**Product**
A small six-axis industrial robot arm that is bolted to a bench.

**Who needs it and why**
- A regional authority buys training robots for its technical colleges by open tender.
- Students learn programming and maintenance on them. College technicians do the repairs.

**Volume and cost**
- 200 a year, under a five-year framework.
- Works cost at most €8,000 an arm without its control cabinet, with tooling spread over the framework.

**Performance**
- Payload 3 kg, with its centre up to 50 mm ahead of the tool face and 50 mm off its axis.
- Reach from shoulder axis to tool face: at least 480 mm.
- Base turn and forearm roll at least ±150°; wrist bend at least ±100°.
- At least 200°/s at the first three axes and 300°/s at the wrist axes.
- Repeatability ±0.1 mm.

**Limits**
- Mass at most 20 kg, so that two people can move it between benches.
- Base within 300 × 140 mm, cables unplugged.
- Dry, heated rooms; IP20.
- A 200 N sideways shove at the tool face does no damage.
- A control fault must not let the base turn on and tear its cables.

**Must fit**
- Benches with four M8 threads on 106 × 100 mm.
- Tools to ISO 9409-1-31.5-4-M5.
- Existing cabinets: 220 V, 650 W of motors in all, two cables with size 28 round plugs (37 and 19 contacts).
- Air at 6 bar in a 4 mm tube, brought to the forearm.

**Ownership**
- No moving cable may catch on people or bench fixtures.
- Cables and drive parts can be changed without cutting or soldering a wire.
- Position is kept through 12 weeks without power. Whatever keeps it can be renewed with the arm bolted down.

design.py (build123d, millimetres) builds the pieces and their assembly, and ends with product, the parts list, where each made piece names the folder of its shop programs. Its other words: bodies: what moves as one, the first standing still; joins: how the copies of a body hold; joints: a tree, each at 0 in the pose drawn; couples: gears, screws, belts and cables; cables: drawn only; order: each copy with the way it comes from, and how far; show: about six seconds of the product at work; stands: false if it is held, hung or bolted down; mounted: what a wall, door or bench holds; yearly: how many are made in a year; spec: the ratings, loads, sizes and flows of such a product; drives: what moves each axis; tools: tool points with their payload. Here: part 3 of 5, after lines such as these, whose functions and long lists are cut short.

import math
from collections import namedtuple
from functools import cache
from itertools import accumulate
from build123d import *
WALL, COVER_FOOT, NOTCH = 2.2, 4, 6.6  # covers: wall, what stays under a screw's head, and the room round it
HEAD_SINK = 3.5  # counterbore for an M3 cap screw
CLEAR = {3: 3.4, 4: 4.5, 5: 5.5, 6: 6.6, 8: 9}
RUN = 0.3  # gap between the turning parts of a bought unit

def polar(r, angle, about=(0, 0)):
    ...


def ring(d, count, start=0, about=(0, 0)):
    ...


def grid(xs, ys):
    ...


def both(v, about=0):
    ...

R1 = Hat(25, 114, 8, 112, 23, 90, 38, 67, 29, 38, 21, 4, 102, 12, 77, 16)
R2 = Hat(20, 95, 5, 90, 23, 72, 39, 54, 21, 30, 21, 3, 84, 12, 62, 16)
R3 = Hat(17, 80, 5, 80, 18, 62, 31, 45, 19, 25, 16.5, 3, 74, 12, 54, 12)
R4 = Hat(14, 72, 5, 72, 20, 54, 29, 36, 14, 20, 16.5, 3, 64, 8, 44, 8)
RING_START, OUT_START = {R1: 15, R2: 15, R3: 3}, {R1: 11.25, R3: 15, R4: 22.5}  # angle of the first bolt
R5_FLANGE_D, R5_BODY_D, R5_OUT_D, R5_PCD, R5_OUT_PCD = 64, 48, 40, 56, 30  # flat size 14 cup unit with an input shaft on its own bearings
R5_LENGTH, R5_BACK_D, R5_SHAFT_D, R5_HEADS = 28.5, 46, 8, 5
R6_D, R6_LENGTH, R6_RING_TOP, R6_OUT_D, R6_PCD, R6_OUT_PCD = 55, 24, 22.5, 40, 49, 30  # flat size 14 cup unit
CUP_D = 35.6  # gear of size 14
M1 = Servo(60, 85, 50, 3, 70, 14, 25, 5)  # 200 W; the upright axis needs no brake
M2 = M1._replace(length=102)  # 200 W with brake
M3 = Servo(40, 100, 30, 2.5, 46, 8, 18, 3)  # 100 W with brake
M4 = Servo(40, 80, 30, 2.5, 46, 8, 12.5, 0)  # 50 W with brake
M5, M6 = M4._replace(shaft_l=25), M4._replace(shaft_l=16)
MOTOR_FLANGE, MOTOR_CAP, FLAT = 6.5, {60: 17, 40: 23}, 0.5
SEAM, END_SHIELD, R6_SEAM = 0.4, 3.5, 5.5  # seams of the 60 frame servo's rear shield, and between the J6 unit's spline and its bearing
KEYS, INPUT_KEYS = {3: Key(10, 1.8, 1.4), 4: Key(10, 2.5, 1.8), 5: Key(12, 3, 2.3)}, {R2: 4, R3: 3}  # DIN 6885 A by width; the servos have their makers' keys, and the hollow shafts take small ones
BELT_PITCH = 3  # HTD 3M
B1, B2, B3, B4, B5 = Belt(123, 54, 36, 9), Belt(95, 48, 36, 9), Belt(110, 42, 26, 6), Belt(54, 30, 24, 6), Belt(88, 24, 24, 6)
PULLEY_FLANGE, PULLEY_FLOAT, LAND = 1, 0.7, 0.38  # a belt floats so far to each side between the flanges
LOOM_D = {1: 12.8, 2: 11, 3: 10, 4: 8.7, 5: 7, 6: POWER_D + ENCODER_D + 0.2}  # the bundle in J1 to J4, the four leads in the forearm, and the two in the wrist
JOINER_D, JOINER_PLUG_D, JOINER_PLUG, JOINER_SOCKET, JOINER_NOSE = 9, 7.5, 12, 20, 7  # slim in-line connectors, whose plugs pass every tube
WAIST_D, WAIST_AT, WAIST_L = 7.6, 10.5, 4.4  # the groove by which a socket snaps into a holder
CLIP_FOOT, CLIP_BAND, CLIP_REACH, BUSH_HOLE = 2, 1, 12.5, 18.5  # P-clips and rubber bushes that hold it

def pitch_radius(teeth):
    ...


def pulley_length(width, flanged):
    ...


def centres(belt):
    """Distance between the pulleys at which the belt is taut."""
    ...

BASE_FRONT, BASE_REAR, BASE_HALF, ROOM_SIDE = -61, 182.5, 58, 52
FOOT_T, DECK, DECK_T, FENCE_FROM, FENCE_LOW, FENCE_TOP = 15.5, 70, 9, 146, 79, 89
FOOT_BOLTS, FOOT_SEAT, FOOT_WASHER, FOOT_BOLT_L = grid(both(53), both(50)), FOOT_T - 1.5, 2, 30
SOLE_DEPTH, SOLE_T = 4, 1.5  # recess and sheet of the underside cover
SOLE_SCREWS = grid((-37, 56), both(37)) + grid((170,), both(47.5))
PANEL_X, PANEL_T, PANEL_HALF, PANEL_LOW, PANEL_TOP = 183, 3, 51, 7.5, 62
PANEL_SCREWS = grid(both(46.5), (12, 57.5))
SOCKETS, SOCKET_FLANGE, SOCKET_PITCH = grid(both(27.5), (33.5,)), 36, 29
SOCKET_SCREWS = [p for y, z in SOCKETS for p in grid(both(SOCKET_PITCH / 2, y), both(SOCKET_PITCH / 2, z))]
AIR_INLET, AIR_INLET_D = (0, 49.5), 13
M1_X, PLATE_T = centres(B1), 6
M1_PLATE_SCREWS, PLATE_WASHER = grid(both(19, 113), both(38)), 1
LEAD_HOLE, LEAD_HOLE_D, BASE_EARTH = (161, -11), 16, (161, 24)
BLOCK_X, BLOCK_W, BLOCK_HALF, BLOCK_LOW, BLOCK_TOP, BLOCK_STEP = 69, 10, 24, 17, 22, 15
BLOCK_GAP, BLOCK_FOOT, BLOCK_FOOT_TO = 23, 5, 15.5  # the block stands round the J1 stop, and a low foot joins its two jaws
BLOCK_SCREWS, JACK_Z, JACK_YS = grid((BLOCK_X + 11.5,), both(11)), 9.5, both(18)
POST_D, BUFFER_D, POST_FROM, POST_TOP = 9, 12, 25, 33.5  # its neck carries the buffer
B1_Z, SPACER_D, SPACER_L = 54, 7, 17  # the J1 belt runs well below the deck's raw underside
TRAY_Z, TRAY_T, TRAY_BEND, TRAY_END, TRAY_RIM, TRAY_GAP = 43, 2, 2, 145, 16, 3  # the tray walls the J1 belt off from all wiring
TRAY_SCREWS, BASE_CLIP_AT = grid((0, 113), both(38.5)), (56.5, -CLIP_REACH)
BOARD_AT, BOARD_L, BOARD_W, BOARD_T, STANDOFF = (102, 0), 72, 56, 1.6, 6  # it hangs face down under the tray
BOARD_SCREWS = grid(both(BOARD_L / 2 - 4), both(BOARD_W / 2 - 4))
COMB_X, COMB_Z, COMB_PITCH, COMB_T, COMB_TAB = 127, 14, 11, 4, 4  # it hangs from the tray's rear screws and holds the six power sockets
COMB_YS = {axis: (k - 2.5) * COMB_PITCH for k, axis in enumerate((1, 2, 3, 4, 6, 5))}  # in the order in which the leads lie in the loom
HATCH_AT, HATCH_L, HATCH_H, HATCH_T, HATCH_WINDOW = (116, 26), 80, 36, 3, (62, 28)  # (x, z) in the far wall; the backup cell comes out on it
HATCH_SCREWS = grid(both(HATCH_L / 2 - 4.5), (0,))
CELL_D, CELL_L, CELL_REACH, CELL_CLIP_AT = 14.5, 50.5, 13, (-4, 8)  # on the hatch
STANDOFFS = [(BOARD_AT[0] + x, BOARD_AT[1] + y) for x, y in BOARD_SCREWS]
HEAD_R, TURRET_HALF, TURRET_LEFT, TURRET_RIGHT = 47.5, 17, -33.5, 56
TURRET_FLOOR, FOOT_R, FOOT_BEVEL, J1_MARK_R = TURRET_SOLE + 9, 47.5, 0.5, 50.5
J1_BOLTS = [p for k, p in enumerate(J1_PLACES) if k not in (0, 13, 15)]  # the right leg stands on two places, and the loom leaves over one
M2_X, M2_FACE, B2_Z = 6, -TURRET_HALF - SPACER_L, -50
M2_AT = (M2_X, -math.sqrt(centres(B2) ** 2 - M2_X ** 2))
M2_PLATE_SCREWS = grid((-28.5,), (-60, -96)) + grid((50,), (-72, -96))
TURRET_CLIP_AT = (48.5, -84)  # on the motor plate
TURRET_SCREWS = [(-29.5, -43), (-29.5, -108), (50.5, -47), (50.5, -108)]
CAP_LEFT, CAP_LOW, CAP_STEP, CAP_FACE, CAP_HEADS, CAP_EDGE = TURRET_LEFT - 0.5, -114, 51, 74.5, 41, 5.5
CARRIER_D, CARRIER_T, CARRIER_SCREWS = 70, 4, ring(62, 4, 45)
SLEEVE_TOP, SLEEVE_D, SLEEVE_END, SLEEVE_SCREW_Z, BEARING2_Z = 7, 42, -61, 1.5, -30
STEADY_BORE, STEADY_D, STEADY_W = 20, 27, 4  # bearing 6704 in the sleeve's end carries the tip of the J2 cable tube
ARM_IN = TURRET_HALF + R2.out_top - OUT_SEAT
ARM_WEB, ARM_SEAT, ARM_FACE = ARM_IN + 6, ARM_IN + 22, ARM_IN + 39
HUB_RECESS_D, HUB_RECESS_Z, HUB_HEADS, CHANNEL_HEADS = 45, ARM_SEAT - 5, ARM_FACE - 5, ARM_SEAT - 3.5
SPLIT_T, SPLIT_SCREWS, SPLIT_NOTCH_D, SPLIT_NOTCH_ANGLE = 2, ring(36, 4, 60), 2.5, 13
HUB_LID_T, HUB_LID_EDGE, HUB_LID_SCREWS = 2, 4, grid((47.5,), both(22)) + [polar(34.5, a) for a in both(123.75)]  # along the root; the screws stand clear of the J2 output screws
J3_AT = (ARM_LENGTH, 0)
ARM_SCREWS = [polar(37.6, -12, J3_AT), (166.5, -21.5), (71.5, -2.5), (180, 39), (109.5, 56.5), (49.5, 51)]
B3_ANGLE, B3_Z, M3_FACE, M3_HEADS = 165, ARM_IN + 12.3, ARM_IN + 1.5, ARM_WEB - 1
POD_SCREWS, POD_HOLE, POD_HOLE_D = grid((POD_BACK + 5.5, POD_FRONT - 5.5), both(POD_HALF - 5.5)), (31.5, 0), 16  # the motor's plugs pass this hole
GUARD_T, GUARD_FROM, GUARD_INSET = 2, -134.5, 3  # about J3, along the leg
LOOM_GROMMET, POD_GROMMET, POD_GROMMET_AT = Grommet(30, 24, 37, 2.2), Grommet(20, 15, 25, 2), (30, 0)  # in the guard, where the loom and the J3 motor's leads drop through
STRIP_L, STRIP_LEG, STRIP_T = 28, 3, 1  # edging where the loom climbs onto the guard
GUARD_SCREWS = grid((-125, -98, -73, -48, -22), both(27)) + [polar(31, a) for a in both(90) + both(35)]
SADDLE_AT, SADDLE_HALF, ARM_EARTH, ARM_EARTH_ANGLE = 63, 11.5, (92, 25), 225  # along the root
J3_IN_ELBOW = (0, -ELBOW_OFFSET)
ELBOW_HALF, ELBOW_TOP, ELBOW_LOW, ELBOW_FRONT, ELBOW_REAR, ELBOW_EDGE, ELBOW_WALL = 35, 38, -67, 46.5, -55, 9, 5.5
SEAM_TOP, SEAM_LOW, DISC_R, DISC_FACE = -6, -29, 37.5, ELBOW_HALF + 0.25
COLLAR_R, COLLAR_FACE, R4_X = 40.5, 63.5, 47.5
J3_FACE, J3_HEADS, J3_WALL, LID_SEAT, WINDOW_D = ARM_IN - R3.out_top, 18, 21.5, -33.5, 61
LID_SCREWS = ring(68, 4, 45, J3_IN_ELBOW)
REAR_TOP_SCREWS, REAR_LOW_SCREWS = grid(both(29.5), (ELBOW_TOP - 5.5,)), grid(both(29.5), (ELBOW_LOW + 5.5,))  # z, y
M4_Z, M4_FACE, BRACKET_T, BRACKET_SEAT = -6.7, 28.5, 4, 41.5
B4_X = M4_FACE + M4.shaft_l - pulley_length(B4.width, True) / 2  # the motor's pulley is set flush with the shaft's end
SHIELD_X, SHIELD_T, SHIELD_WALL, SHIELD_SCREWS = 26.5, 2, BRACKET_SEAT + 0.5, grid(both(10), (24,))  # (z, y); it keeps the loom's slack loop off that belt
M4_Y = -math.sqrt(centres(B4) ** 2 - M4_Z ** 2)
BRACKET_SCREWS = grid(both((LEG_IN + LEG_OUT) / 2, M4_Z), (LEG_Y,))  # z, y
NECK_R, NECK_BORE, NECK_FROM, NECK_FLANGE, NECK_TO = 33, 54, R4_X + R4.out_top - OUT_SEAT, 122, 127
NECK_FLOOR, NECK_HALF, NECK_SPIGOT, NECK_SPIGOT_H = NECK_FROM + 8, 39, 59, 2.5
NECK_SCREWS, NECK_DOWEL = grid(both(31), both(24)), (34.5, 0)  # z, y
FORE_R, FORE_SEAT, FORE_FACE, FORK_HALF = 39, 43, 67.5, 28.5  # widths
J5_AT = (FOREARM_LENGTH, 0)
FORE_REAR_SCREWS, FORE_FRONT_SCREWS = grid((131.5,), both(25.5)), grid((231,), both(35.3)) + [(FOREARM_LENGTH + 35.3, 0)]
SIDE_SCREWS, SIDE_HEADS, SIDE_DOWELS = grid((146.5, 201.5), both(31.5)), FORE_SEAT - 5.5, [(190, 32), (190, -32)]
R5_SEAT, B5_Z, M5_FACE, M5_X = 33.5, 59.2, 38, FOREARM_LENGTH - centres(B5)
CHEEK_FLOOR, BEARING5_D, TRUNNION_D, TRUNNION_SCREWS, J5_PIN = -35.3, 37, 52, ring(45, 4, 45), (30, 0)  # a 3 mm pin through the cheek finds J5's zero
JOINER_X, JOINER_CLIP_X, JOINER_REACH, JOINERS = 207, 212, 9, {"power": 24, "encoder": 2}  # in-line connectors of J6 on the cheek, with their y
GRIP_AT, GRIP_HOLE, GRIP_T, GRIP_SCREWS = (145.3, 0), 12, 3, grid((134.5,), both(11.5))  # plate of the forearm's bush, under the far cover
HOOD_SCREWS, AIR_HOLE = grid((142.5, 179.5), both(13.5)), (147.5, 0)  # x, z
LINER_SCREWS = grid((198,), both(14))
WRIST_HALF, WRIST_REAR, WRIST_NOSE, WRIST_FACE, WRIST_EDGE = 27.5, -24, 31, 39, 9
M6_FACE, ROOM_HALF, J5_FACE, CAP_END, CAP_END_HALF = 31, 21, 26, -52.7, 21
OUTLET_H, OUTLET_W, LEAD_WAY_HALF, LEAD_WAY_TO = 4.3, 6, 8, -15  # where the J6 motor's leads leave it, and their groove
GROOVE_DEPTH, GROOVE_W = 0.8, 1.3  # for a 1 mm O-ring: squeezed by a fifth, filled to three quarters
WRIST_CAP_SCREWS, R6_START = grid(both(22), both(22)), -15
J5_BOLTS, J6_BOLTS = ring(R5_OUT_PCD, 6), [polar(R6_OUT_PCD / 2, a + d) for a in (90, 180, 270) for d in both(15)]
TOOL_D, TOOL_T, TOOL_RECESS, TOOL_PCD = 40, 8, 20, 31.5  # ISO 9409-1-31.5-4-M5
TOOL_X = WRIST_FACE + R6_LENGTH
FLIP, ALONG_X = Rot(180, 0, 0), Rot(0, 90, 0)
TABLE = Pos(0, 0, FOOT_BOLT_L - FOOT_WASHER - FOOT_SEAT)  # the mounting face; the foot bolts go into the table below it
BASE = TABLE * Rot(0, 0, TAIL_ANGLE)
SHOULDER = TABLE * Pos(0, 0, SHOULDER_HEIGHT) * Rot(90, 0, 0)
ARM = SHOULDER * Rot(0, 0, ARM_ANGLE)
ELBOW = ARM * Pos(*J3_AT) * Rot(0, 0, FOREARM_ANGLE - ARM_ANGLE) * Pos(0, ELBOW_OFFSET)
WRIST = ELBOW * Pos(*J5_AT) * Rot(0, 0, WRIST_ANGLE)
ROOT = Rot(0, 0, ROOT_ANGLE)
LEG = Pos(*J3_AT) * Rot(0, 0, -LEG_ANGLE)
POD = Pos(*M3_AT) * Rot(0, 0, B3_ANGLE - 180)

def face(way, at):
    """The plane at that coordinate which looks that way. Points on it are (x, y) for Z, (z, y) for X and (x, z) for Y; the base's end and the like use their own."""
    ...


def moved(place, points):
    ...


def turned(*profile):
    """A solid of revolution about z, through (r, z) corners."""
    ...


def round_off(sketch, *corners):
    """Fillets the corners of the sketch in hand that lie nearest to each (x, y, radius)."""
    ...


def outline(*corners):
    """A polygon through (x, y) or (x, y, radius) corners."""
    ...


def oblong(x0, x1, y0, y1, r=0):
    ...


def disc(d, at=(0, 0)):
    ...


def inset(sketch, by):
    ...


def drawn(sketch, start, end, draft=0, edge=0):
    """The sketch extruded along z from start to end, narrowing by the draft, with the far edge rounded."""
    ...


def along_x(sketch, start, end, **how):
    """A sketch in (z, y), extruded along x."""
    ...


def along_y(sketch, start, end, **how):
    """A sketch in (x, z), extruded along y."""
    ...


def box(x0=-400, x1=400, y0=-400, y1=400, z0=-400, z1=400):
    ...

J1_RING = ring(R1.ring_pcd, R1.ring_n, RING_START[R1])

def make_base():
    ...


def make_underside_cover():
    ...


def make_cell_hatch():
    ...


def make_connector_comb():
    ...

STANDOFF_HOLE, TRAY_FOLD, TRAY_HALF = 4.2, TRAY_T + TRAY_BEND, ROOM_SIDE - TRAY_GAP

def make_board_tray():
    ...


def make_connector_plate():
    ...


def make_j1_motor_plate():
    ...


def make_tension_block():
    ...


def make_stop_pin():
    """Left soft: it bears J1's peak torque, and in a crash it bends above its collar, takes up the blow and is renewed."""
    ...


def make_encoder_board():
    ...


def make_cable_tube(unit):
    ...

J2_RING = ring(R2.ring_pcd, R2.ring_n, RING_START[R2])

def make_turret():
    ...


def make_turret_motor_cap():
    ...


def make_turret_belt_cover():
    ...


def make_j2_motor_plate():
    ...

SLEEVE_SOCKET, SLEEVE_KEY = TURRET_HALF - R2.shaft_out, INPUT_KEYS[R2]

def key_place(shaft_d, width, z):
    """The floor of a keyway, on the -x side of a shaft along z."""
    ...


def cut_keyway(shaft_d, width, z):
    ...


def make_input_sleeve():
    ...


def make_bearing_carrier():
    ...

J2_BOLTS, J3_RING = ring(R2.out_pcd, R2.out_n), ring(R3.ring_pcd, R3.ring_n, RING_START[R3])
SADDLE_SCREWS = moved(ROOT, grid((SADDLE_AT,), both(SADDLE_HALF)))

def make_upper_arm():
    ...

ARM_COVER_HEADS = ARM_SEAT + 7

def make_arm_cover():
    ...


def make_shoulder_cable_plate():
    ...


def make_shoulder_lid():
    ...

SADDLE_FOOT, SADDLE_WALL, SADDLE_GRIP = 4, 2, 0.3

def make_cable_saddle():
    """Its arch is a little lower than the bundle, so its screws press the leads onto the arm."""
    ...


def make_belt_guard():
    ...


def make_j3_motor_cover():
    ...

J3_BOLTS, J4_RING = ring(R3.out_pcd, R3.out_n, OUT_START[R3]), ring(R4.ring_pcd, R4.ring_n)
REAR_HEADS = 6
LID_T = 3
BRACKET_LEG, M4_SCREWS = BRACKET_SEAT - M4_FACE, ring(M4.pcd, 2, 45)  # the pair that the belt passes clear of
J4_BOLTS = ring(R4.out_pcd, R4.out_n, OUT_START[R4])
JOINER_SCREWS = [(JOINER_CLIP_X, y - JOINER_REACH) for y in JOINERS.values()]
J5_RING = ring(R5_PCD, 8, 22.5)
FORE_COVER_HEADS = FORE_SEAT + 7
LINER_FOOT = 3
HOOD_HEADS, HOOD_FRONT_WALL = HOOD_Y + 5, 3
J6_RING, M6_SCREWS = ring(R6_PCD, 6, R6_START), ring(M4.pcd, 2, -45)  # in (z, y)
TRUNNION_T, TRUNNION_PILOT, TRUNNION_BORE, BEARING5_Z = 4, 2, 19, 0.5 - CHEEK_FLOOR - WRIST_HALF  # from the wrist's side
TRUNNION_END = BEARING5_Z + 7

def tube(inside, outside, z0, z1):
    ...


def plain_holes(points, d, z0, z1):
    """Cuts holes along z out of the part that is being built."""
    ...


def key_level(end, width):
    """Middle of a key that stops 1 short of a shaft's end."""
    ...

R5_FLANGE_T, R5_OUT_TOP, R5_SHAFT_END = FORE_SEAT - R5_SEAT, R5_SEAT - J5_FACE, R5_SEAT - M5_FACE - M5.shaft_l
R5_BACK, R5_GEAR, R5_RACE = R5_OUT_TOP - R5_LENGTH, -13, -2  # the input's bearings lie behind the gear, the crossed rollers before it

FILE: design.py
def make_j5_reducer_housing():
    shaft, body, out, cup = R5_SHAFT_D / 2 + RUN, R5_BODY_D / 2 - 0.01, R5_OUT_D / 2 + RUN, CUP_D / 2 + RUN
    with BuildPart() as housing:
        add(turned((shaft, R5_BACK), (R5_BACK_D / 2, R5_BACK), (R5_BACK_D / 2, -R5_FLANGE_T), (R5_FLANGE_D / 2, -R5_FLANGE_T), (R5_FLANGE_D / 2, 0), (body, 0), (body, 4.3), (body - 0.5, 4.8),
                   (out, 4.8), (out, R5_RACE), (cup, R5_RACE), (cup, R5_GEAR), (shaft, R5_GEAR)))
        plain_holes(J5_RING, CLEAR[3], -R5_FLANGE_T, 0)
        plain_holes(J5_RING, 6, -R5_FLANGE_T, -R5_HEADS)
    return housing.part


def make_j5_reducer_output():
    """Flexspline cup and output bearing."""
    out, cup = R5_OUT_D / 2 - 0.01, CUP_D / 2
    with BuildPart() as output:
        add(turned((0, R5_RACE), (cup - 0.8, R5_RACE), (cup - 0.8, R5_GEAR + RUN), (cup, R5_GEAR + RUN), (cup, R5_RACE + RUN), (out, R5_RACE + RUN), (out, R5_OUT_TOP - 0.4), (out - 0.4, R5_OUT_TOP), (0, R5_OUT_TOP)))
        plain_holes(J5_BOLTS, 3, R5_OUT_TOP - 7.5, R5_OUT_TOP)
    return output.part


def make_j5_reducer_input():
    r, cam = R5_SHAFT_D / 2 - 0.01, CUP_D / 2 - 0.8 - RUN
    with BuildPart() as shaft:
        add(turned((0, R5_SHAFT_END), (r, R5_SHAFT_END), (r, R5_GEAR + RUN), (cam, R5_GEAR + RUN), (cam, R5_GEAR + 6.5), (0, R5_GEAR + 6.5)))
        add(box(x0=R5_SHAFT_D / 2 - FLAT, z1=R5_BACK - 0.5), mode=Mode.SUBTRACT)
    return shaft.part


R6_SEAL_D, R6_HUB_END = 31, M6_FACE + M6.shaft_l - WRIST_FACE + 2


def make_j6_reducer_housing():
    with BuildPart() as housing:
        add(turned((13, -2), (M4.pilot_d / 2 - 0.5, -2), (M4.pilot_d / 2 - 0.01, -1.5), (M4.pilot_d / 2 - 0.01, 0), (R6_SEAL_D / 2 - 0.15, 0), (R6_SEAL_D / 2 - 0.15, GROOVE_DEPTH), (R6_SEAL_D / 2 - 0.15 + GROOVE_W, GROOVE_DEPTH), (R6_SEAL_D / 2 - 0.15 + GROOVE_W, 0), (R6_D / 2, 0),
                   (R6_D / 2, R6_RING_TOP - 0.5), (R6_D / 2 - 0.5, R6_RING_TOP), (R6_OUT_D / 2 + RUN, R6_RING_TOP), (R6_OUT_D / 2 + RUN, 13), (CUP_D / 2 + RUN, 13), (CUP_D / 2 + RUN, 2), (13, 2)))
        add(turned((R6_D / 2 - SEAM, R6_SEAM), *[(R6_D / 2 + SEAM, z) for z in both(2 * SEAM, R6_SEAM)]), mode=Mode.SUBTRACT)
        plain_holes(moved(Rot(0, 0, 180), [(z, -y) for z, y in J6_RING]), CLEAR[3], 0, R6_LENGTH)
    return housing.part


def make_j6_reducer_output():
    """Flexspline cup and output bearing."""
    with BuildPart() as output:
        add(turned((17, 2 + RUN), (CUP_D / 2, 2 + RUN), (CUP_D / 2, 13 + RUN), (R6_OUT_D / 2, 13 + RUN), (R6_OUT_D / 2, R6_LENGTH), (TOOL_RECESS / 2 - 0.01, R6_LENGTH), (TOOL_RECESS / 2 - 0.01, R6_LENGTH + 2), (3.5, R6_LENGTH + 2), (3.5, 14), (17, 14)))
        plain_holes(J6_BOLTS, 3, R6_LENGTH - 8, R6_LENGTH)
    return output.part


def make_j6_wave_generator():
    with BuildPart() as cam:
        add(turned((1.7, R6_HUB_END - 2), (4, R6_HUB_END - 2), (4, -2), (7, -2), (7, 3), (17 - RUN, 3), (17 - RUN, R6_HUB_END), (1.7, R6_HUB_END)))
        add(box(4 - FLAT + 0.01, 5, -2.5, 2.5, -2, R6_HUB_END - 2))  # the bore has the shaft's flat
    return cam.part


def servo_section(servo):
    half = servo.frame / 2
    if servo.frame == 40:
        return oblong(-half, half, -half, half, 5.5)
    with BuildSketch() as section:  # the corners are fluted for the screws
        Rectangle(servo.frame, servo.frame)
        with Locations(*grid(both(half - 1.5), both(half - 1.5))):
            RectangleRounded(18, 18, 5.5, mode=Mode.SUBTRACT)
        round_off(section, *[(*p, 1.5) for p in grid(both(half), both(half - 10.5)) + grid(both(half - 10.5), both(half))])
    return section.sketch


def socket_places(servo):
    """Where the power and the encoder plug sit, on the +x side: (z, width, length)."""
    return [(31 - servo.length, 15, 10), (10 - servo.length, 13, 7)] if servo.frame == 40 else [(30.5 - servo.length, 20, 12), (9.5 - servo.length, 14, 6)]


OUTLET_L, OUTLET_Y = 10, (1.5, -4.5)  # the J6 motor has flying leads in place of sockets
REAR_SOCKET_Z, REAR_SOCKET_W, REAR_SOCKET_YS = 10 - M5.length, 9, both(5.5)  # those of the J5 motor face backward and take slim plugs
USES = ("power", "encoder")


def rear_socket(k):
    """Its mouth; z points into it."""
    return Pos((M5.frame + REAR_SOCKET_W) / 2, REAR_SOCKET_YS[k], REAR_SOCKET_Z)


def lead_exit(servo, k):
    """Gives the part in hand its socket, or the outlet of its flying lead."""
    (z, width, length), half = socket_places(servo)[k], servo.frame / 2
    if servo == M6:
        add(box(half - 5, half + OUTLET_H, *both(OUTLET_W / 2, OUTLET_Y[k]), *both(OUTLET_L / 2, z)))
    elif servo == M5:
        add(box(*both(REAR_SOCKET_W / 2), *both(REAR_SOCKET_W / 2), 0, (25, 10)[k]).moved(rear_socket(k)))
        add(joiner_nose(USES[k], -0.04).moved(rear_socket(k)), mode=Mode.SUBTRACT)
    else:
        add(box(half - 3, 50, *both(width / 2), *both(length / 2, z)), mode=Mode.SUBTRACT)

def make_servo_body(servo):
    half, back = servo.frame / 2, MOTOR_CAP[servo.frame] - servo.length
    with BuildPart() as body:
        add(drawn(servo_section(servo), 0, back))
        add(drawn(oblong(-half, half, -half, half, 5.5), 0, -MOTOR_FLANGE))
        if servo.frame == 60:
            add(drawn(disc(2 * servo.frame) - inset(servo_section(servo), SEAM), back + END_SHIELD, back + END_SHIELD + SEAM), mode=Mode.SUBTRACT)
        add(turned((0, 0), (servo.pilot_d / 2 - 0.01, 0), (servo.pilot_d / 2 - 0.01, servo.pilot_h - 0.4), (servo.pilot_d / 2 - 0.4, servo.pilot_h), (0, servo.pilot_h)))
        plain_holes([(0, 0)], servo.shaft_d + 2 * RUN, back + 8, servo.pilot_h)
        plain_holes([(0, 0)], half + 2 * RUN, -servo.length / 2 - RUN, -8 + RUN)  # the rotor turns here
        plain_holes(ring(servo.pcd, 4, 45), *((3, -9, 0) if servo.frame == 40 else (CLEAR[5], -MOTOR_FLANGE, 0)))
        lead_exit(servo, 0)
    return body.part


def make_servo_cap(servo):
    """The encoder's cap."""
    half, rim = servo.frame / 2, MOTOR_CAP[servo.frame] - servo.length
    with BuildPart() as cap:
        if servo.frame == 40:
            add(drawn(disc(35), rim, -servo.length, edge=3))
            add(box(0, half, -9, 9, 4.5 - servo.length, rim))  # pad of the socket
        else:
            add(drawn(servo_section(servo), rim, -servo.length))
            add(drawn(disc(47), -servo.length, -servo.length - 3, 30))
            with Locations(*[(*p, -servo.length) for p in ring(58, 2, 33)]):
                Cylinder(2.3, 3)  # screw heads
            for turn in (0, 90, 180, 270):  # heads of the tie screws, in notches at the rim
                add(box(half - 4, half, 13.5, 19.5, rim - 4.5, rim).moved(Rot(0, 0, turn)), mode=Mode.SUBTRACT)
                add(drawn(disc(4, (half - 2.4, 16.5)), rim, rim - 2.5).moved(Rot(0, 0, turn)))
        lead_exit(servo, 1)
    return cap.part


def make_servo_rotor(servo):
    with BuildPart() as rotor:
        add(drawn(disc(servo.shaft_d - 0.02), MOTOR_CAP[servo.frame] + 8 + RUN - servo.length, servo.shaft_l))
        add(drawn(disc(servo.frame / 2), -servo.length / 2, -8))
        if servo.key:
            cut_keyway(servo.shaft_d, servo.key, KEY_LEVELS[servo])
        else:
            add(box(x0=servo.shaft_d / 2 - FLAT, z0=servo.pilot_h + 1), mode=Mode.SUBTRACT)
        if servo == M6:
            plain_holes([(0, 0)], 3, servo.shaft_l - 8, servo.shaft_l)
    return rotor.part


KEY_LEVELS = {M1: key_level(M1.shaft_l, M1.key), M2: M2_FACE - B2_Z, M3: B3_Z - M3_FACE}
PLUG_BODIES = {60: [(34, 21, 7), (26, 12, 5)], 40: [(20, 12, 7), (18, 11, 6)]}  # power, encoder: width, length, height; the small ones pass the J3 tube
PLUG_NECK, PLUG_SLOPES = 9, (7, 3.5)


def make_motor_plug(servo, k):
    """The keyed power (0) or encoder (1) plug; its origin is on the motor's side, x outward."""
    (_, width, length), (body_w, body_l, height) = socket_places(servo)[k], PLUG_BODIES[servo.frame][k]
    ears = height - 2 * (body_l > 15)
    with BuildPart() as plug:
        add(box(-3, 0, -width / 2 - 0.02, width / 2 + 0.02, -length / 2, length / 2))
        add([along_x(oblong(*both(body_l / 2), *both(w / 2), 1.5), 0, high, edge=1) for w, high in ((body_w, ears), (body_w - 16 * (body_l > 15), height))])
        if servo.frame == 60:
            with Locations(*[face("+X", ears)(z, y).location for z, y in grid(both(body_l / 2 - 5) if body_l > 15 else (0,), both(body_w / 2 - 4))]):
                Cylinder(2, 1.6)  # screw heads
            run_down = PLUG_SLOPES[k]  # the shoulder away from the lead slopes
            add(along_y(outline((height - 2, -body_l / 2), (height, run_down - body_l / 2), (height, -body_l / 2)), *both(body_w)), mode=Mode.SUBTRACT)
        if (servo, k) == (M1, 0):  # its neck tapers to the lead
            add(along_x(outline((5, -8.5), (body_l / 2, -8.5), *grid((body_l / 2 + PLUG_NECK,), both(3.5)), (body_l / 2, 8.5), (5, 8.5)), 0.3, height - 0.3))
    return plug.part


JOINER_KEYS = {"power": (0, 90), "encoder": (0, 180)}  # angles of the nose's flats: neither plug enters the other's socket


def joiner_nose(use, play):
    r = (JOINER_PLUG_D - 1 + play) / 2
    return drawn(disc(2 * r) - [oblong(r - 0.7, 9, -9, 9).moved(Rot(0, 0, angle)) for angle in JOINER_KEYS[use]], 0, JOINER_NOSE)


def make_joiner_plug(use):
    with BuildPart() as plug:
        add(turned((0, 0), (0, -JOINER_PLUG), (2.8, -JOINER_PLUG), (JOINER_PLUG_D / 2, 4 - JOINER_PLUG), (JOINER_PLUG_D / 2, 0)))
        add(joiner_nose(use, 0))
    return plug.part


def make_joiner_socket(use):
    r, waist, (start, end) = JOINER_D / 2, WAIST_D / 2, both(WAIST_L / 2, WAIST_AT)
    with BuildPart() as socket:
        add(turned((0, 0), (r, 0), (r, start), (waist, start), (waist, end), (r, end), (r, JOINER_SOCKET - 5), (2.8, JOINER_SOCKET), (0, JOINER_SOCKET)))
        add(joiner_nose(use, -0.04), mode=Mode.SUBTRACT)
    return socket.part


def make_pulley(teeth, bore, width, key=0, flanged=False):
    """The motor's pulley has flanges that guide the belt; the reducer's has none, so the belt slides onto it."""
    tip, half = pitch_radius(teeth) - LAND, pulley_length(width, flanged) / 2
    with BuildSketch() as toothed:
        Circle(tip)
        with PolarLocations(tip, teeth):
            Polygon((0.3, 1.15), (-1.28, 0.65), (-1.28, -0.65), (0.3, -1.15), align=None, mode=Mode.SUBTRACT)
    with BuildPart() as pulley:
        extrude(toothed.sketch, amount=half, both=True)
        if flanged:
            with Locations(*[(0, 0, z) for z in both(half - PULLEY_FLANGE / 2)]):
                Cylinder(tip + 1.5, PULLEY_FLANGE)
        Hole(bore / 2)
        if key:
            add(box(-bore / 2 - KEYS[key].in_hub, 0, *both(key / 2)), mode=Mode.SUBTRACT)
        for turn in (0, 90):
            add(drawn(disc(3.06), 0, tip + 1).moved(Rot(0, 0, turn) * ALONG_X), mode=Mode.SUBTRACT)
    return pulley.part


def set_screw_tips(bore, key):
    """Angle and radius of each; where a key takes the torque, they only locate the pulley."""
    return (0, bore / 2 - (0.01 if key else FLAT)), (90, bore / 2 - 0.01)


def make_pulley_screws(bore, key=0):
    with BuildPart() as screws:
        for turn, start in set_screw_tips(bore, key):
            add(drawn(disc(3), start, start + 2.5).moved(Rot(0, 0, turn) * ALONG_X))
    return screws.part


def on_belt(belt, s, h):
    """The point s along the loop, clockwise from the top of the driven pulley, and h outside the pitch line."""
    r1, r2, c = pitch_radius(belt.driven), pitch_radius(belt.driver), centres(belt)
    a = math.asin((r1 - r2) / c)
    run, wrap = c * math.cos(a), r2 * (math.pi - 2 * a)
    if s < run:
        return (r1 + h) * math.sin(a) + s * math.cos(a), (r1 + h) * math.cos(a) - s * math.sin(a)
    if s < run + wrap:
        return polar(r2 + h, math.degrees(math.pi / 2 - a - (s - run) / r2), (c, 0))
    if s < 2 * run + wrap:
        s -= run + wrap
        return c + (r2 + h) * math.sin(a) - s * math.cos(a), -(r2 + h) * math.cos(a) - s * math.sin(a)
    return polar(r1 + h, math.degrees(a - math.pi / 2 - (s - 2 * run - wrap) / r1))


def make_belt(belt):
    tooth = [(-1, -LAND), (-0.5, -LAND - 1.15), (0.5, -LAND - 1.15), (1, -LAND)]
    c, (r1, r2) = centres(belt), [pitch_radius(n) + 0.8 for n in (belt.driven, belt.driver)]
    lean = 90 - math.degrees(math.asin((r1 - r2) / c))
    with BuildPart() as loop:
        with BuildSketch():
            with BuildLine():
                Line(polar(r1, lean), polar(r2, lean, (c, 0)))
                ThreePointArc(polar(r2, lean, (c, 0)), (c + r2, 0), polar(r2, -lean, (c, 0)))
                Line(polar(r2, -lean, (c, 0)), polar(r1, -lean))
                ThreePointArc(polar(r1, -lean), (-r1, 0), polar(r1, lean))
            make_face()
            Polygon(*[on_belt(belt, (k + 0.5) * BELT_PITCH + u, h) for k in range(belt.teeth) for u, h in tooth][::-1], align=None, mode=Mode.SUBTRACT)
        extrude(amount=belt.width / 2, both=True)
    return loop.part


def meshed(belt, frame):
    """Places of the driven and the driving pulley, turned so that the belt's teeth lie in their grooves."""
    c = centres(belt)
    teeth = [on_belt(belt, (k + 0.5) * BELT_PITCH, 0) for k in range(belt.teeth)]
    (x1, y1), (x2, y2) = min(teeth), max(teeth)
    return frame * Rot(0, 0, math.degrees(math.atan2(y1, x1))), frame * Pos(c, 0) * Rot(0, 0, math.degrees(math.atan2(y2, x2 - c)))


def clocked(frame, like):
    """The frame, turned about its z axis until its x axis points like the other's."""
    return Plane(origin=frame.position, x_dir=Plane(like).x_dir, z_dir=Plane(frame).z_dir).location


def make_inner_ring(bore):
    return tube(bore, bore + 3.8, 0, 7)


def make_outer_ring(bore):
    return tube(bore + 4, bore + 12, 0, 7)


def make_steady_inner_ring():
    return tube(STEADY_BORE, STEADY_BORE + 3, 0, STEADY_W)


def make_steady_outer_ring():
    return tube(STEADY_BORE + 3.2, STEADY_D, 0, STEADY_W)


def make_spacer():
    return tube(4.3, SPACER_D, 0, SPACER_L)


def make_standoff():
    return tube(3, STANDOFF_HOLE, 0, STANDOFF)


def make_cell():
    return turned((0, -CELL_L / 2), (CELL_D / 2, -CELL_L / 2), (CELL_D / 2, CELL_L / 2), (0, CELL_L / 2))


CODING = {"power": (90,), "encoder": (210, 330)}  # angles of the shell's keys: neither plug enters the other's socket


def shell_keys(use, play):
    return [box(10.3 - play, 11.6, *both(1 + play), 6, 17).moved(Rot(0, 0, angle)) for angle in CODING[use]]


def make_panel_socket(use):
    with BuildPart() as socket:
        add(drawn(oblong(*both(SOCKET_FLANGE / 2), *both(SOCKET_FLANGE / 2), 4), 0, 3))
        add(turned((0, -14), (12.5, -14), (12.5, 3), (14, 3), (14, 17), (11.5, 17), (11.5, 6), (0, 6)))
        add(shell_keys(use, 0))
        plain_holes(grid(both(SOCKET_PITCH / 2), both(SOCKET_PITCH / 2)), CLEAR[3], 0, 3)
    return socket.part


def make_cable_plug(use):
    with BuildSketch() as knurl:
        with PolarLocations(17, 48):
            Rectangle(0.7, 0.7, rotation=45)
    with BuildPart() as plug:
        add(turned((0, 6), (11.4, 6), (11.4, 17), (14, 17), (14, 7), (16, 7), (17, 8), (17, 20), (16, 21), (15, 21), (15, 27), (10.5, 43), (10.5, 45), (12.5, 46), (12.5, 52), (11.5, 53), (9, 53), (9, 50), (10.5, 50), (10.5, 48), (0, 48)))
        add([drawn(knurl.sketch, 7, 21), *shell_keys(use, 0.1)], mode=Mode.SUBTRACT)
    return plug.part


def make_cable_sleeve():
    return turned((0, 48), (10.5, 48), (10.5, 50), (9, 50), (9, 53), (10.5, 53), (11, 55), (11, 62), (10, 63), (0, 63))


def make_air_fitting():
    with BuildPart() as fitting:
        add(drawn(disc(8), 0, -10))
        with BuildSketch():
            RegularPolygon(5, 6, major_radius=False)
        extrude(amount=8)
        plain_holes([(0, 0)], 4, -10, 8)
        add(make_fitting_collar(), mode=Mode.SUBTRACT)
    return fitting.part


def make_fitting_collar():
    return turned((2, 3), (3.6, 3), (3.6, 4), (3.2, 4), (3.2, 9), (4.6, 9), (4.6, 10), (3.2, 10), (3.2, 11), (4.8, 11), (4.8, 12), (2, 12))


def make_nut(d, flats, height):
    with BuildPart() as nut:
        with BuildSketch():
            RegularPolygon(flats / 2, 6, major_radius=False)
            Circle(d / 2, mode=Mode.SUBTRACT)
        extrude(amount=height)
    return nut.part


def make_p_clip(d, reach, screw=3):
    """A nylon P-clip round a diameter d that lies along x; its screw is at the origin, reach to the side."""
    centre = (d / 2 + CLIP_BAND, -reach)
    with BuildPart() as clip:
        add(along_x(disc(d + 2 * CLIP_BAND, centre) + oblong(0, CLIP_FOOT, -reach, 4.5) - disc(d, centre), -4.5, 4.5))
        plain_holes([(0, 0)], CLEAR[screw], 0, CLIP_FOOT)
    return clip.part


UNION_END = -20


def make_air_inlet():
    """A bulkhead union with a flat black head; a tube is pushed into each end."""
    return turned((2, UNION_END), (6, UNION_END), (6, PANEL_T), (7.25, PANEL_T), (7.25, PANEL_T + 0.8), (2, PANEL_T + 0.8))


LUG_T, LUG_END, LUG_SLEEVE, STAR_T = 0.75, 17, 4.3, 0.5


def make_ring_terminal():
    with BuildPart() as lug:
        extrude(disc(8) + oblong(0, 8, -1.7, 1.7), amount=LUG_T)
        add(tube(1.6, LUG_SLEEVE, 7, LUG_END).moved(Pos(0, 0, LUG_SLEEVE / 2) * ALONG_X))
        plain_holes([(0, 0)], 4.3, 0, LUG_T)
    return lug.part


def make_star_washer():
    return tube(4.3, 8, 0, STAR_T)


def make_grease_plug():
    return turned((0, -5), (3.3, -5), (3.9, -4), (3.9, 0), (0, 0))


def make_bush(hole, bore, length, collar=1.5):
    """A rubber bush, slit on one side; it is drawn as it sits, squeezed between its hole and its leads."""
    return turned((bore / 2, -length), (hole / 2 - 0.4, -length), (hole / 2 + 0.1, 0.8 - length), (hole / 2 + 0.1, 0), (hole / 2 + 2, 0), (hole / 2 + 2, collar), (bore / 2, collar))


def make_wrist_bush():
    """Its skirt lines the trunnion, where the leads bend."""
    length = TRUNNION_END + TRUNNION_PILOT
    with BuildPart() as bush:
        add(make_bush(TRUNNION_BORE, LOOM_D[6], 6))
        add(tube(TRUNNION_BORE - 2, TRUNNION_BORE - 0.1, -length, -5))
    return bush.part


def make_grommet(size):
    """The guard's outer face lies on z = 0."""
    with BuildPart() as grommet:
        with Locations((0, 0, size.flange_t / 2), (0, 0, -GUARD_T - size.flange_t / 2)):
            Cylinder(size.flange_d / 2, size.flange_t)
        fillet(grommet.edges().filter_by(GeomType.CIRCLE), 0.4 * size.flange_t)
        with Locations((0, 0, -GUARD_T / 2)):
            Cylinder(size.hole / 2, GUARD_T)
            Hole(size.bore / 2)
        fillet(grommet.edges().filter_by(GeomType.CIRCLE).filter_by(lambda edge: abs(edge.radius - size.bore / 2) < 0.01), 0.2 * size.flange_t)
    return grommet.part


def make_edge_strip():
    """A springy channel, a little narrower than the sheet whose edge lies along y."""
    section = outline((-STRIP_T, -STRIP_T, STRIP_T), (STRIP_LEG, -STRIP_T, 0.5), (STRIP_LEG, GUARD_T + STRIP_T, 0.5), (-STRIP_T, GUARD_T + STRIP_T, STRIP_T)) - oblong(0, 9, 0.1, GUARD_T - 0.1)
    return along_y(section, *both(STRIP_L / 2))


def make_buffer():
    return tube(POST_D - 0.2, BUFFER_D, 0, POST_TOP - POST_FROM)


def make_washer(bore, outside, thickness):
    return tube(bore, outside, 0, thickness)


def make_o_ring(bore):
    with BuildPart() as seal:
        Torus(bore / 2 + 0.5, 0.5)
    return seal.part


HEADS = {"ISO4762": {3: (5.5, 3, 2.5), 4: (7, 4, 3), 5: (8.5, 5, 4), 6: (10, 6, 5), 8: (13, 8, 6)}, "ISO7380": {3: (5.7, 1.65, 2), 4: (7.6, 2.2, 2.5)}, "ISO4017": {4: (7, 2.8, 0)}, "ISO4026": {4: (0, 0, 2)}}


@cache
def make_screw(standard, d, length):
    (across, high, key), tip = HEADS[standard][d], 0.12 * d
    shank = [(0, -length), (d / 2 - tip, -length), (d / 2, tip - length), (d / 2, 0)]
    head = {"ISO4762": [(across / 2, 0), (across / 2, 0.9 * high), (across / 2 - 0.1 * high, high), (0, high)],
            "ISO7380": [(across / 2, 0), (across / 2, 0.15 * high), (0.45 * across, 0.42 * high), (0.36 * across, 0.75 * high), (0.24 * across, high), (0, high)]}.get(standard, [(0, 0)])
    with BuildPart() as screw:
        add(turned(*shank, *head))
        with BuildSketch(Plane.XY.offset(high)):
            RegularPolygon((key or across) / 2, 6, major_radius=False)
        extrude(amount=-(0.55 * high or 1.5) if key else -high, mode=Mode.SUBTRACT if key else Mode.ADD)
    return screw.part


def make_dowel(d, length):
    return turned((0, 0), (d / 2 - 0.4, 0), (d / 2, 0.4), (d / 2, length - 0.4), (d / 2 - 0.4, length), (0, length))


# ================================================================ where things sit
J1_UNIT, J2_UNIT, J3_UNIT = BASE * Pos(0, 0, DECK), SHOULDER * Pos(0, 0, TURRET_HALF), ARM * Pos(*J3_AT, ARM_IN) * FLIP
J4_UNIT, J5_UNIT, J6_UNIT = ELBOW * Pos(R4_X, 0, 0) * ALONG_X, ELBOW * Pos(*J5_AT, R5_SEAT) * FLIP, WRIST * Pos(WRIST_FACE, 0, 0) * ALONG_X
J1_FIXED, J1_OUT = J1_UNIT * Rot(0, 0, RING_START[R1]), TABLE * Pos(0, 0, DECK) * Rot(0, 0, OUT_START[R1])
J2_FIXED, J2_OUT = J2_UNIT * Rot(0, 0, RING_START[R2]), clocked(J2_UNIT, ARM)
J3_FIXED, J3_OUT = J3_UNIT * Rot(0, 0, -RING_START[R3]), clocked(J3_UNIT, ELBOW * Rot(0, 0, OUT_START[R3]))
J4_OUT, J5_OUT = J4_UNIT * Rot(0, 0, OUT_START[R4]), clocked(J5_UNIT, WRIST)

BELT_1 = BASE * Pos(0, 0, B1_Z)
BELT_2 = SHOULDER * Pos(0, 0, B2_Z) * Rot(0, 0, math.degrees(math.atan2(M2_AT[1], M2_X)))
BELT_3 = ARM * Pos(*J3_AT, B3_Z) * Rot(0, 0, B3_ANGLE)
BELT_4 = ELBOW * Pos(B4_X, 0, 0) * ALONG_X * Rot(0, 0, math.degrees(math.atan2(M4_Y, -M4_Z)))
BELT_5 = ELBOW * Pos(*J5_AT, B5_Z) * Rot(0, 0, 180)
(DRIVEN_1, DRIVER_1), (DRIVEN_2, DRIVER_2), (DRIVEN_3, DRIVER_3) = meshed(B1, BELT_1), meshed(B2, BELT_2), meshed(B3, BELT_3)
(DRIVEN_4, DRIVER_4), (DRIVEN_5, DRIVER_5) = meshed(B4, BELT_4), meshed(B5, BELT_5)

BRACKET = ELBOW * Pos(M4_FACE, M4_Y, M4_Z) * ALONG_X
MOTOR_1, MOTOR_2, MOTOR_3 = BASE * Pos(M1_X, 0, DECK + PLATE_T) * FLIP, SHOULDER * Pos(*M2_AT, M2_FACE) * FLIP, ARM * POD * Pos(0, 0, M3_FACE)
MOTOR_4, MOTOR_5, MOTOR_6 = BRACKET * Rot(0, 0, 90), ELBOW * Pos(M5_X, 0, M5_FACE) * Rot(0, 0, -90), WRIST * Pos(M6_FACE, 0, 0) * ALONG_X

SOLE, PANEL = BASE * Pos(0, 0, SOLE_DEPTH - SOLE_T), BASE * Plane.YZ.offset(PANEL_X).location
TRAY = BASE * Pos(0, 0, TRAY_Z)
BOARD = TRAY * Pos(*BOARD_AT, TRAY_T - STANDOFF) * Rot(0, 180, 0)
HATCH = BASE * Pos(HATCH_AT[0], BASE_HALF + HATCH_T, HATCH_AT[1]) * Rot(90, 0, 0)
CELL_CLIP, CELL_AT = HATCH * Pos(*CELL_CLIP_AT, HATCH_T), (0, -CELL_REACH, CELL_D / 2 + CLIP_BAND)
COMB_PLACES = {axis: BASE * Pos(COMB_X - WAIST_AT, y, COMB_Z) * ALONG_X for axis, y in COMB_YS.items()}
BASE_CLIP, TURRET_CLIP = TRAY * Pos(*BASE_CLIP_AT, -SPACER_L) * FLIP, SHOULDER * Pos(*TURRET_CLIP_AT, M2_FACE - PLATE_T) * FLIP * Rot(0, 0, -90)
SPACERS = [SHOULDER * Pos(*p, M2_FACE) for p in M2_PLATE_SCREWS] + [TRAY * Pos(*p, TRAY_T) for p in TRAY_SCREWS] + [BASE_CLIP * FLIP]
BASE_LUG, ARM_LUG = BASE * Pos(*BASE_EARTH, DECK) * Rot(0, 0, -90), ARM * ROOT * Pos(*ARM_EARTH, ARM_SEAT) * Rot(0, 0, ARM_EARTH_ANGLE)  # on bare, milled metal
BLOCK, (ENCODER_INLET, POWER_INLET) = BASE * Pos(BLOCK_X, 0, DECK), [PANEL * Pos(*p, PANEL_T) for p in SOCKETS]
JACK_NUTS = [BLOCK * Pos(BLOCK_W / 2, y, JACK_Z) * ALONG_X * Rot(0, 0, 30) for y in JACK_YS]  # they lock the screws whose tips push the J1 motor
GUARD, STEADY = ARM * LEG * Pos(0, 0, ARM_SEAT), SHOULDER * Pos(0, 0, SLEEVE_END)
SLEEVE, CARRIER, BEARING_2 = clocked(SHOULDER, DRIVEN_2), SHOULDER * Pos(0, 0, -TURRET_HALF) * FLIP, SHOULDER * Pos(0, 0, BEARING2_Z - 7)
LID, TRUNNION = ELBOW * Pos(*J3_IN_ELBOW, LID_SEAT) * FLIP, WRIST * Pos(0, 0, -WRIST_HALF) * FLIP
BEARING_5 = TRUNNION * Pos(0, 0, BEARING5_Z)
ELBOW_BUSH, FOREARM_BUSH, WRIST_BUSH = ELBOW * Pos(*J3_IN_ELBOW, J3_HEADS - 0.5) * FLIP, ELBOW * Pos(*GRIP_AT, -FORE_SEAT - GRIP_T) * FLIP, TRUNNION * Pos(0, 0, TRUNNION_END)
JOINER_CLIPS = {use: ELBOW * Pos(*at, -FORE_SEAT) * FLIP for use, at in zip(JOINERS, JOINER_SCREWS)}
JOINER_Z = -FORE_SEAT - CLIP_BAND - JOINER_D / 2
JOINER_PLACES = {use: ELBOW * Pos(JOINER_X, y, JOINER_Z) * ALONG_X for use, y in JOINERS.items()}
WRIST_CAP, TOOL = WRIST * Pos(WRIST_REAR, 0, 0) * Rot(0, -90, 0), WRIST * Pos(TOOL_X, 0, 0) * ALONG_X


def plug_place(motor, servo, k):
    return motor * Pos(servo.frame / 2, 0, socket_places(servo)[k][0])


ROTOR_1, ROTOR_2, ROTOR_3, WAVE_2, WAVE_3 = clocked(MOTOR_1, DRIVER_1), clocked(MOTOR_2, DRIVER_2), clocked(MOTOR_3, DRIVER_3), clocked(J2_UNIT, DRIVEN_2), clocked(J3_UNIT, DRIVEN_3)
KEY_PLACES = {
    **{f"J{n} motor key": rotor * key_place(m.shaft_d, m.key, KEY_LEVELS[m]) for n, rotor, m in ((1, ROTOR_1, M1), (2, ROTOR_2, M2), (3, ROTOR_3, M3))},
    **{f"J{n} input key": wave * key_place(u.shaft_d, INPUT_KEYS[u], key_level(-u.shaft_out, INPUT_KEYS[u])) for n, wave, u in ((2, WAVE_2, R2), (3, WAVE_3, R3))},
    "Sleeve key": SLEEVE * key_place(R2.shaft_d, SLEEVE_KEY, B2_Z),
}

Screws = namedtuple("Screws", "standard d length black body places")


def cap_screws(d, length, body, frame, on, points, black=True):
    return Screws("ISO4762", d, length, black, body, [frame * on(*p).location for p in points])


def button_screws(d, length, body, frame, on, points):
    return cap_screws(d, length, body, frame, on, points, False)._replace(standard="ISO7380")


def up(z):
    return face("+Z", z)


def down(z):
    return face("-Z", z)


# Every screw of a drive, a reducer or a link, and every set screw, goes in with medium thread locker.
SCREWS = {
    "Foot bolt": cap_screws(8, FOOT_BOLT_L, "base", BASE, up(FOOT_SEAT + FOOT_WASHER), FOOT_BOLTS, False),
    "J1 ring screw": cap_screws(4, 30, "base", J1_UNIT, up(R1.ring_top), J1_RING),
    "J1 motor screw": cap_screws(5, 12, "base", MOTOR_1, down(-MOTOR_FLANGE), ring(M1.pcd, 4, 45)),
    "J1 plate screw": cap_screws(5, 16, "base", BASE, up(DECK + PLATE_T + PLATE_WASHER), M1_PLATE_SCREWS),
    "Tension block screw": cap_screws(4, 12, "base", BASE, up(DECK + BLOCK_FOOT), BLOCK_SCREWS),
    "Jack screw": cap_screws(4, 25, "base", BASE, face("-X", M1_X - M1.frame / 2 - 25), grid((DECK + JACK_Z,), JACK_YS))._replace(standard="ISO4017"),
    "Connector plate screw": button_screws(4, 8, "base", PANEL, up(PANEL_T), PANEL_SCREWS),
    "Socket screw": button_screws(3, 6, "base", PANEL, up(PANEL_T + 3), SOCKET_SCREWS),
    "Tray screw": cap_screws(4, 25, "base", TRAY, down(0), TRAY_SCREWS[:2]),
    "Comb screw": cap_screws(4, 30, "base", TRAY, down(-COMB_TAB), TRAY_SCREWS[2:]),
    "Base clip screw": cap_screws(4, 25, "base", BASE_CLIP, up(CLIP_FOOT), [(0, 0)]),
    "Base earth screw": button_screws(4, 8, "base", BASE_LUG, up(LUG_T + STAR_T), [(0, 0)]),
    "Board screw": button_screws(3, 6, "base", BOARD, up(BOARD_T), BOARD_SCREWS),
    "Cell clip screw": button_screws(3, 5, "base", CELL_CLIP, up(CLIP_FOOT), [(0, 0)]),
    "Hatch screw": button_screws(3, 8, "base", HATCH, down(0), HATCH_SCREWS),
    "Underside screw": button_screws(3, 6, "base", SOLE, down(0), SOLE_SCREWS),
    "J1 output screw": cap_screws(4, 20, "turret", SHOULDER, face("+Y", TURRET_FLOOR), J1_BOLTS),
    "J2 ring screw": cap_screws(3, 30, "turret", J2_UNIT, up(R2.ring_top), J2_RING),
    "Carrier screw": cap_screws(4, 10, "turret", CARRIER, up(CARRIER_T), CARRIER_SCREWS),
    "J2 motor screw": cap_screws(5, 12, "turret", MOTOR_2, down(-MOTOR_FLANGE), ring(M2.pcd, 4, 45)),
    "J2 plate screw": cap_screws(4, 30, "turret", SHOULDER, down(M2_FACE - PLATE_T), M2_PLATE_SCREWS),
    "Turret clip screw": button_screws(4, 8, "turret", TURRET_CLIP, up(CLIP_FOOT), [(0, 0)]),
    "Motor cap screw": button_screws(3, 30, "turret", SHOULDER, up(CAP_HEADS), TURRET_SCREWS),
    "Belt cover screw": button_screws(3, 10, "turret", SHOULDER, down(-TURRET_HALF - COVER_FOOT), TURRET_SCREWS),
    "Sleeve set screw": Screws("ISO4026", 4, 5, True, "J2 input", [SLEEVE * Rot(0, 0, a) * Pos(r + 5, 0, SLEEVE_SCREW_Z) * ALONG_X for a, r in set_screw_tips(R2.shaft_d, SLEEVE_KEY)]),
    "J2 output screw": cap_screws(3, 45, "upper arm", ARM, up(HUB_HEADS), J2_BOLTS[3:]),
    "J2 channel screw": cap_screws(3, 30, "upper arm", ARM, up(CHANNEL_HEADS), J2_BOLTS[:3]),
    "J3 ring screw": cap_screws(3, 25, "upper arm", ARM * Pos(*J3_AT), down(ARM_IN - R3.ring_top), J3_RING),
    "J3 motor screw": cap_screws(3, 10, "upper arm", ARM * POD, up(M3_HEADS), ring(M3.pcd, 4, 45)),
    "Cable plate screw": button_screws(3, 10, "upper arm", ARM, up(HUB_RECESS_Z + SPLIT_T), SPLIT_SCREWS),
    "Saddle screw": button_screws(3, 10, "upper arm", ARM, up(ARM_SEAT + SADDLE_FOOT), SADDLE_SCREWS),
    "Guard screw": cap_screws(4, 10, "upper arm", ARM * LEG, up(ARM_SEAT + GUARD_T), GUARD_SCREWS),
    "Arm earth screw": button_screws(4, 8, "upper arm", ARM_LUG, up(LUG_T + STAR_T), [(0, 0)]),
    "J3 motor cover screw": button_screws(3, 10, "upper arm", ARM * POD, down(ARM_IN - COVER_FOOT), POD_SCREWS),
    "Arm cover screw": button_screws(3, 12, "upper arm", ARM, up(ARM_COVER_HEADS), ARM_SCREWS),
    "Shoulder lid screw": button_screws(3, 8, "upper arm", ARM * ROOT, up(ARM_FACE + HUB_LID_T), HUB_LID_SCREWS),
    "J3 output screw": cap_screws(3, 16, "elbow", ELBOW * Pos(*J3_IN_ELBOW), down(J3_HEADS), J3_BOLTS),
    "J4 ring screw": cap_screws(3, 25, "elbow", J4_UNIT, up(R4.ring_top), J4_RING),
    "J4 motor screw": cap_screws(3, 10, "elbow", BRACKET, up(BRACKET_T), M4_SCREWS),
    "Bracket screw": cap_screws(3, 12, "elbow", ELBOW, face("+X", ELBOW_FRONT), BRACKET_SCREWS),
    "Belt shield screw": button_screws(3, 20, "elbow", ELBOW, face("-X", SHIELD_X), SHIELD_SCREWS),
    "Upper elbow cover screw": button_screws(3, 12, "elbow", ELBOW, face("-X", SEAM_TOP - REAR_HEADS), REAR_TOP_SCREWS),

    "Lower elbow cover screw": button_screws(3, 12, "elbow", ELBOW, face("-X", SEAM_LOW - REAR_HEADS), REAR_LOW_SCREWS),
    "Lid screw": button_screws(3, 8, "elbow", ELBOW, down(LID_SEAT - LID_T), LID_SCREWS),
    "J4 output screw": cap_screws(3, 20, "forearm", ELBOW, face("+X", NECK_FLOOR), J4_BOLTS),
    "Neck screw": cap_screws(6, 16, "forearm", ELBOW, face("-X", NECK_FLANGE), NECK_SCREWS),
    "J5 ring screw": cap_screws(3, 10, "forearm", J5_UNIT, down(-R5_HEADS), J5_RING),
    "J5 motor screw": cap_screws(3, 10, "forearm", ELBOW * Pos(M5_X, 0), up(FORE_SEAT), ring(M4.pcd, 4, 45)),
    "Liner screw": button_screws(3, 8, "forearm", ELBOW, down(FORK_HALF - LINER_FOOT), LINER_SCREWS),
    "Side plate screw": cap_screws(5, 20, "forearm", ELBOW, up(SIDE_HEADS), SIDE_SCREWS),
    "Cable clip screw": button_screws(3, 8, "forearm", ELBOW, down(-FORE_SEAT - CLIP_FOOT), JOINER_SCREWS),
    "Bush plate screw": button_screws(3, 8, "forearm", ELBOW, down(-FORE_SEAT - GRIP_T), GRIP_SCREWS),
    "Hood screw": button_screws(3, 10, "forearm", ELBOW, face("+Y", HOOD_HEADS), HOOD_SCREWS),
    "Near cover screw": button_screws(3, 12, "forearm", ELBOW, up(FORE_COVER_HEADS), FORE_REAR_SCREWS + FORE_FRONT_SCREWS),
    "Far cover screw": button_screws(3, 12, "forearm", ELBOW, down(-FORE_COVER_HEADS), FORE_REAR_SCREWS + FORE_FRONT_SCREWS),
    "J5 output screw": cap_screws(3, 8, "wrist", WRIST, down(ROOM_HALF + 3), J5_BOLTS),
    "Trunnion screw": cap_screws(3, 10, "wrist", TRUNNION, up(TRUNNION_T), TRUNNION_SCREWS),
    "J6 motor screw": cap_screws(3, 10, "wrist", WRIST, face("+X", WRIST_FACE - HEAD_SINK), M6_SCREWS),
    "J6 ring screw": cap_screws(3, 30, "wrist", WRIST, face("+X", WRIST_FACE + R6_RING_TOP), J6_RING),
    "Wrist cap screw": button_screws(3, 10, "wrist", WRIST_CAP, up(COVER_FOOT), WRIST_CAP_SCREWS),
    "Wave generator screw": cap_screws(3, 8, "J6 rotor", J6_UNIT, up(R6_HUB_END), [(0, 0)]),
    "Tool flange screw": cap_screws(3, 10, "flange", TOOL, up(TOOL_T - HEAD_SINK), J6_BOLTS),
}


def screws(name):
    s = SCREWS[name]
    return [place * make_screw(s.standard, s.d, s.length) for place in s.places]


if __name__ == "__main__":
    assembly = Compound(children=[
        BASE * make_base(),  # Base-1
        SOLE * make_underside_cover(),  # Underside cover-1
        PANEL * make_connector_plate(),  # Connector plate-1
        J1_UNIT * make_j1_motor_plate(),  # J1 motor plate-1
        BLOCK * make_tension_block(),  # Tension block-1
        BLOCK * make_stop_pin(),  # Stop pin-1
        BLOCK * Pos(0, 0, POST_FROM) * make_buffer(),  # Stop buffer-1
        *[BASE * Pos(*p, FOOT_SEAT) * make_washer(8.1, 12.7, FOOT_WASHER) for p in FOOT_BOLTS],  # Foot washer
        *[J1_UNIT * Pos(*p, PLATE_T) * make_washer(5.3, 10, PLATE_WASHER) for p in M1_PLATE_SCREWS],  # Plate washer
        *[place * make_nut(4, 7, 2.2) for place in JACK_NUTS],  # Jack screw nut
        PANEL * Pos(*AIR_INLET) * make_air_inlet(),  # Air inlet-1
        PANEL * Pos(*AIR_INLET, -4) * make_nut(12, 14, 4),  # Air inlet nut-1
        TRAY * make_board_tray(),  # Board tray-1
        TRAY * Pos(*BASE_CLIP_AT, TRAY_T) * make_nut(4, 7, 3.2),  # Tray nut-1
        *[place * make_p_clip(LOOM_D[1], CLIP_REACH, 4) for place in (BASE_CLIP, TURRET_CLIP)],  # Loom clip
        *[place * make_ring_terminal() for place in (BASE_LUG, ARM_LUG)],  # Earth terminal
        *[place * Pos(0, 0, LUG_T) * make_star_washer() for place in (BASE_LUG, ARM_LUG)],  # Earth washer
        BASE * Pos(*LEAD_HOLE, DECK) * make_bush(LEAD_HOLE_D, 11.4, 8),  # Lead grommet-1
        BOARD * make_encoder_board(),  # Encoder board-1
        *[TRAY * Pos(*p, TRAY_T) * FLIP * make_standoff() for p in STANDOFFS],  # Standoff
        BASE * make_connector_comb(),  # Connector comb-1
        *[place * make_joiner_plug("power") for place in COMB_PLACES.values()],  # Base power plug
        *[place * make_joiner_socket("power") for place in COMB_PLACES.values()],  # Base power socket
        HATCH * make_cell_hatch(),  # Cell hatch-1
        CELL_CLIP * make_p_clip(CELL_D, CELL_REACH),  # Cell clip-1
        CELL_CLIP * Pos(*CELL_AT) * ALONG_X * make_cell(),  # Backup cell-1
        POWER_INLET * make_panel_socket("power"),  # Power panel socket-1
        POWER_INLET * make_cable_plug("power"),  # Power cable plug-1
        POWER_INLET * make_cable_sleeve(),  # Power plug sleeve-1
        ENCODER_INLET * make_panel_socket("encoder"),  # Encoder panel socket-1
        ENCODER_INLET * make_cable_plug("encoder"),  # Encoder cable plug-1
        ENCODER_INLET * make_cable_sleeve(),  # Encoder plug sleeve-1

        SHOULDER * make_turret(),  # Turret-1
        SHOULDER * make_turret_motor_cap(),  # Turret motor cap-1
        SHOULDER * make_turret_belt_cover(),  # Turret belt cover-1
        SHOULDER * Pos(0, 0, M2_FACE - PLATE_T) * make_j2_motor_plate(),  # J2 motor plate-1
        *[place * make_spacer() for place in SPACERS],  # Spacer
        SLEEVE * make_input_sleeve(),  # Input sleeve-1
        CARRIER * make_bearing_carrier(),  # Bearing carrier-1
        BEARING_2 * make_inner_ring(30),  # Sleeve bearing inner ring-1
        BEARING_2 * make_outer_ring(30),  # Sleeve bearing outer ring-1
        STEADY * make_steady_inner_ring(),  # Steady bearing inner ring-1
        STEADY * make_steady_outer_ring(),  # Steady bearing outer ring-1
        J1_OUT * Pos(0, 0, R1.out_top) * make_cable_tube(R1),  # J1 cable tube-1

        ARM * make_upper_arm(),  # Upper arm-1
        ARM * make_arm_cover(),  # Arm cover-1
        ARM * ROOT * Pos(0, 0, ARM_FACE) * make_shoulder_lid(),  # Shoulder lid-1
        *[ARM * Pos(0, 0, HUB_RECESS_Z) * Rot(0, 0, a) * make_shoulder_cable_plate() for a in (0, 180)],  # Shoulder cable plate
        ARM * ROOT * Pos(SADDLE_AT, 0, ARM_SEAT) * make_cable_saddle(),  # Cable saddle-1
        GUARD * make_belt_guard(),  # Belt guard-1
        GUARD * Pos(0, 0, GUARD_T) * make_grommet(LOOM_GROMMET),  # Loom grommet-1
        ARM * POD * Pos(*POD_GROMMET_AT, ARM_SEAT + GUARD_T) * make_grommet(POD_GROMMET),  # J3 lead grommet-1
        GUARD * Pos(GUARD_FROM, 0) * make_edge_strip(),  # Edge strip-1
        ARM * POD * make_j3_motor_cover(),  # J3 motor cover-1
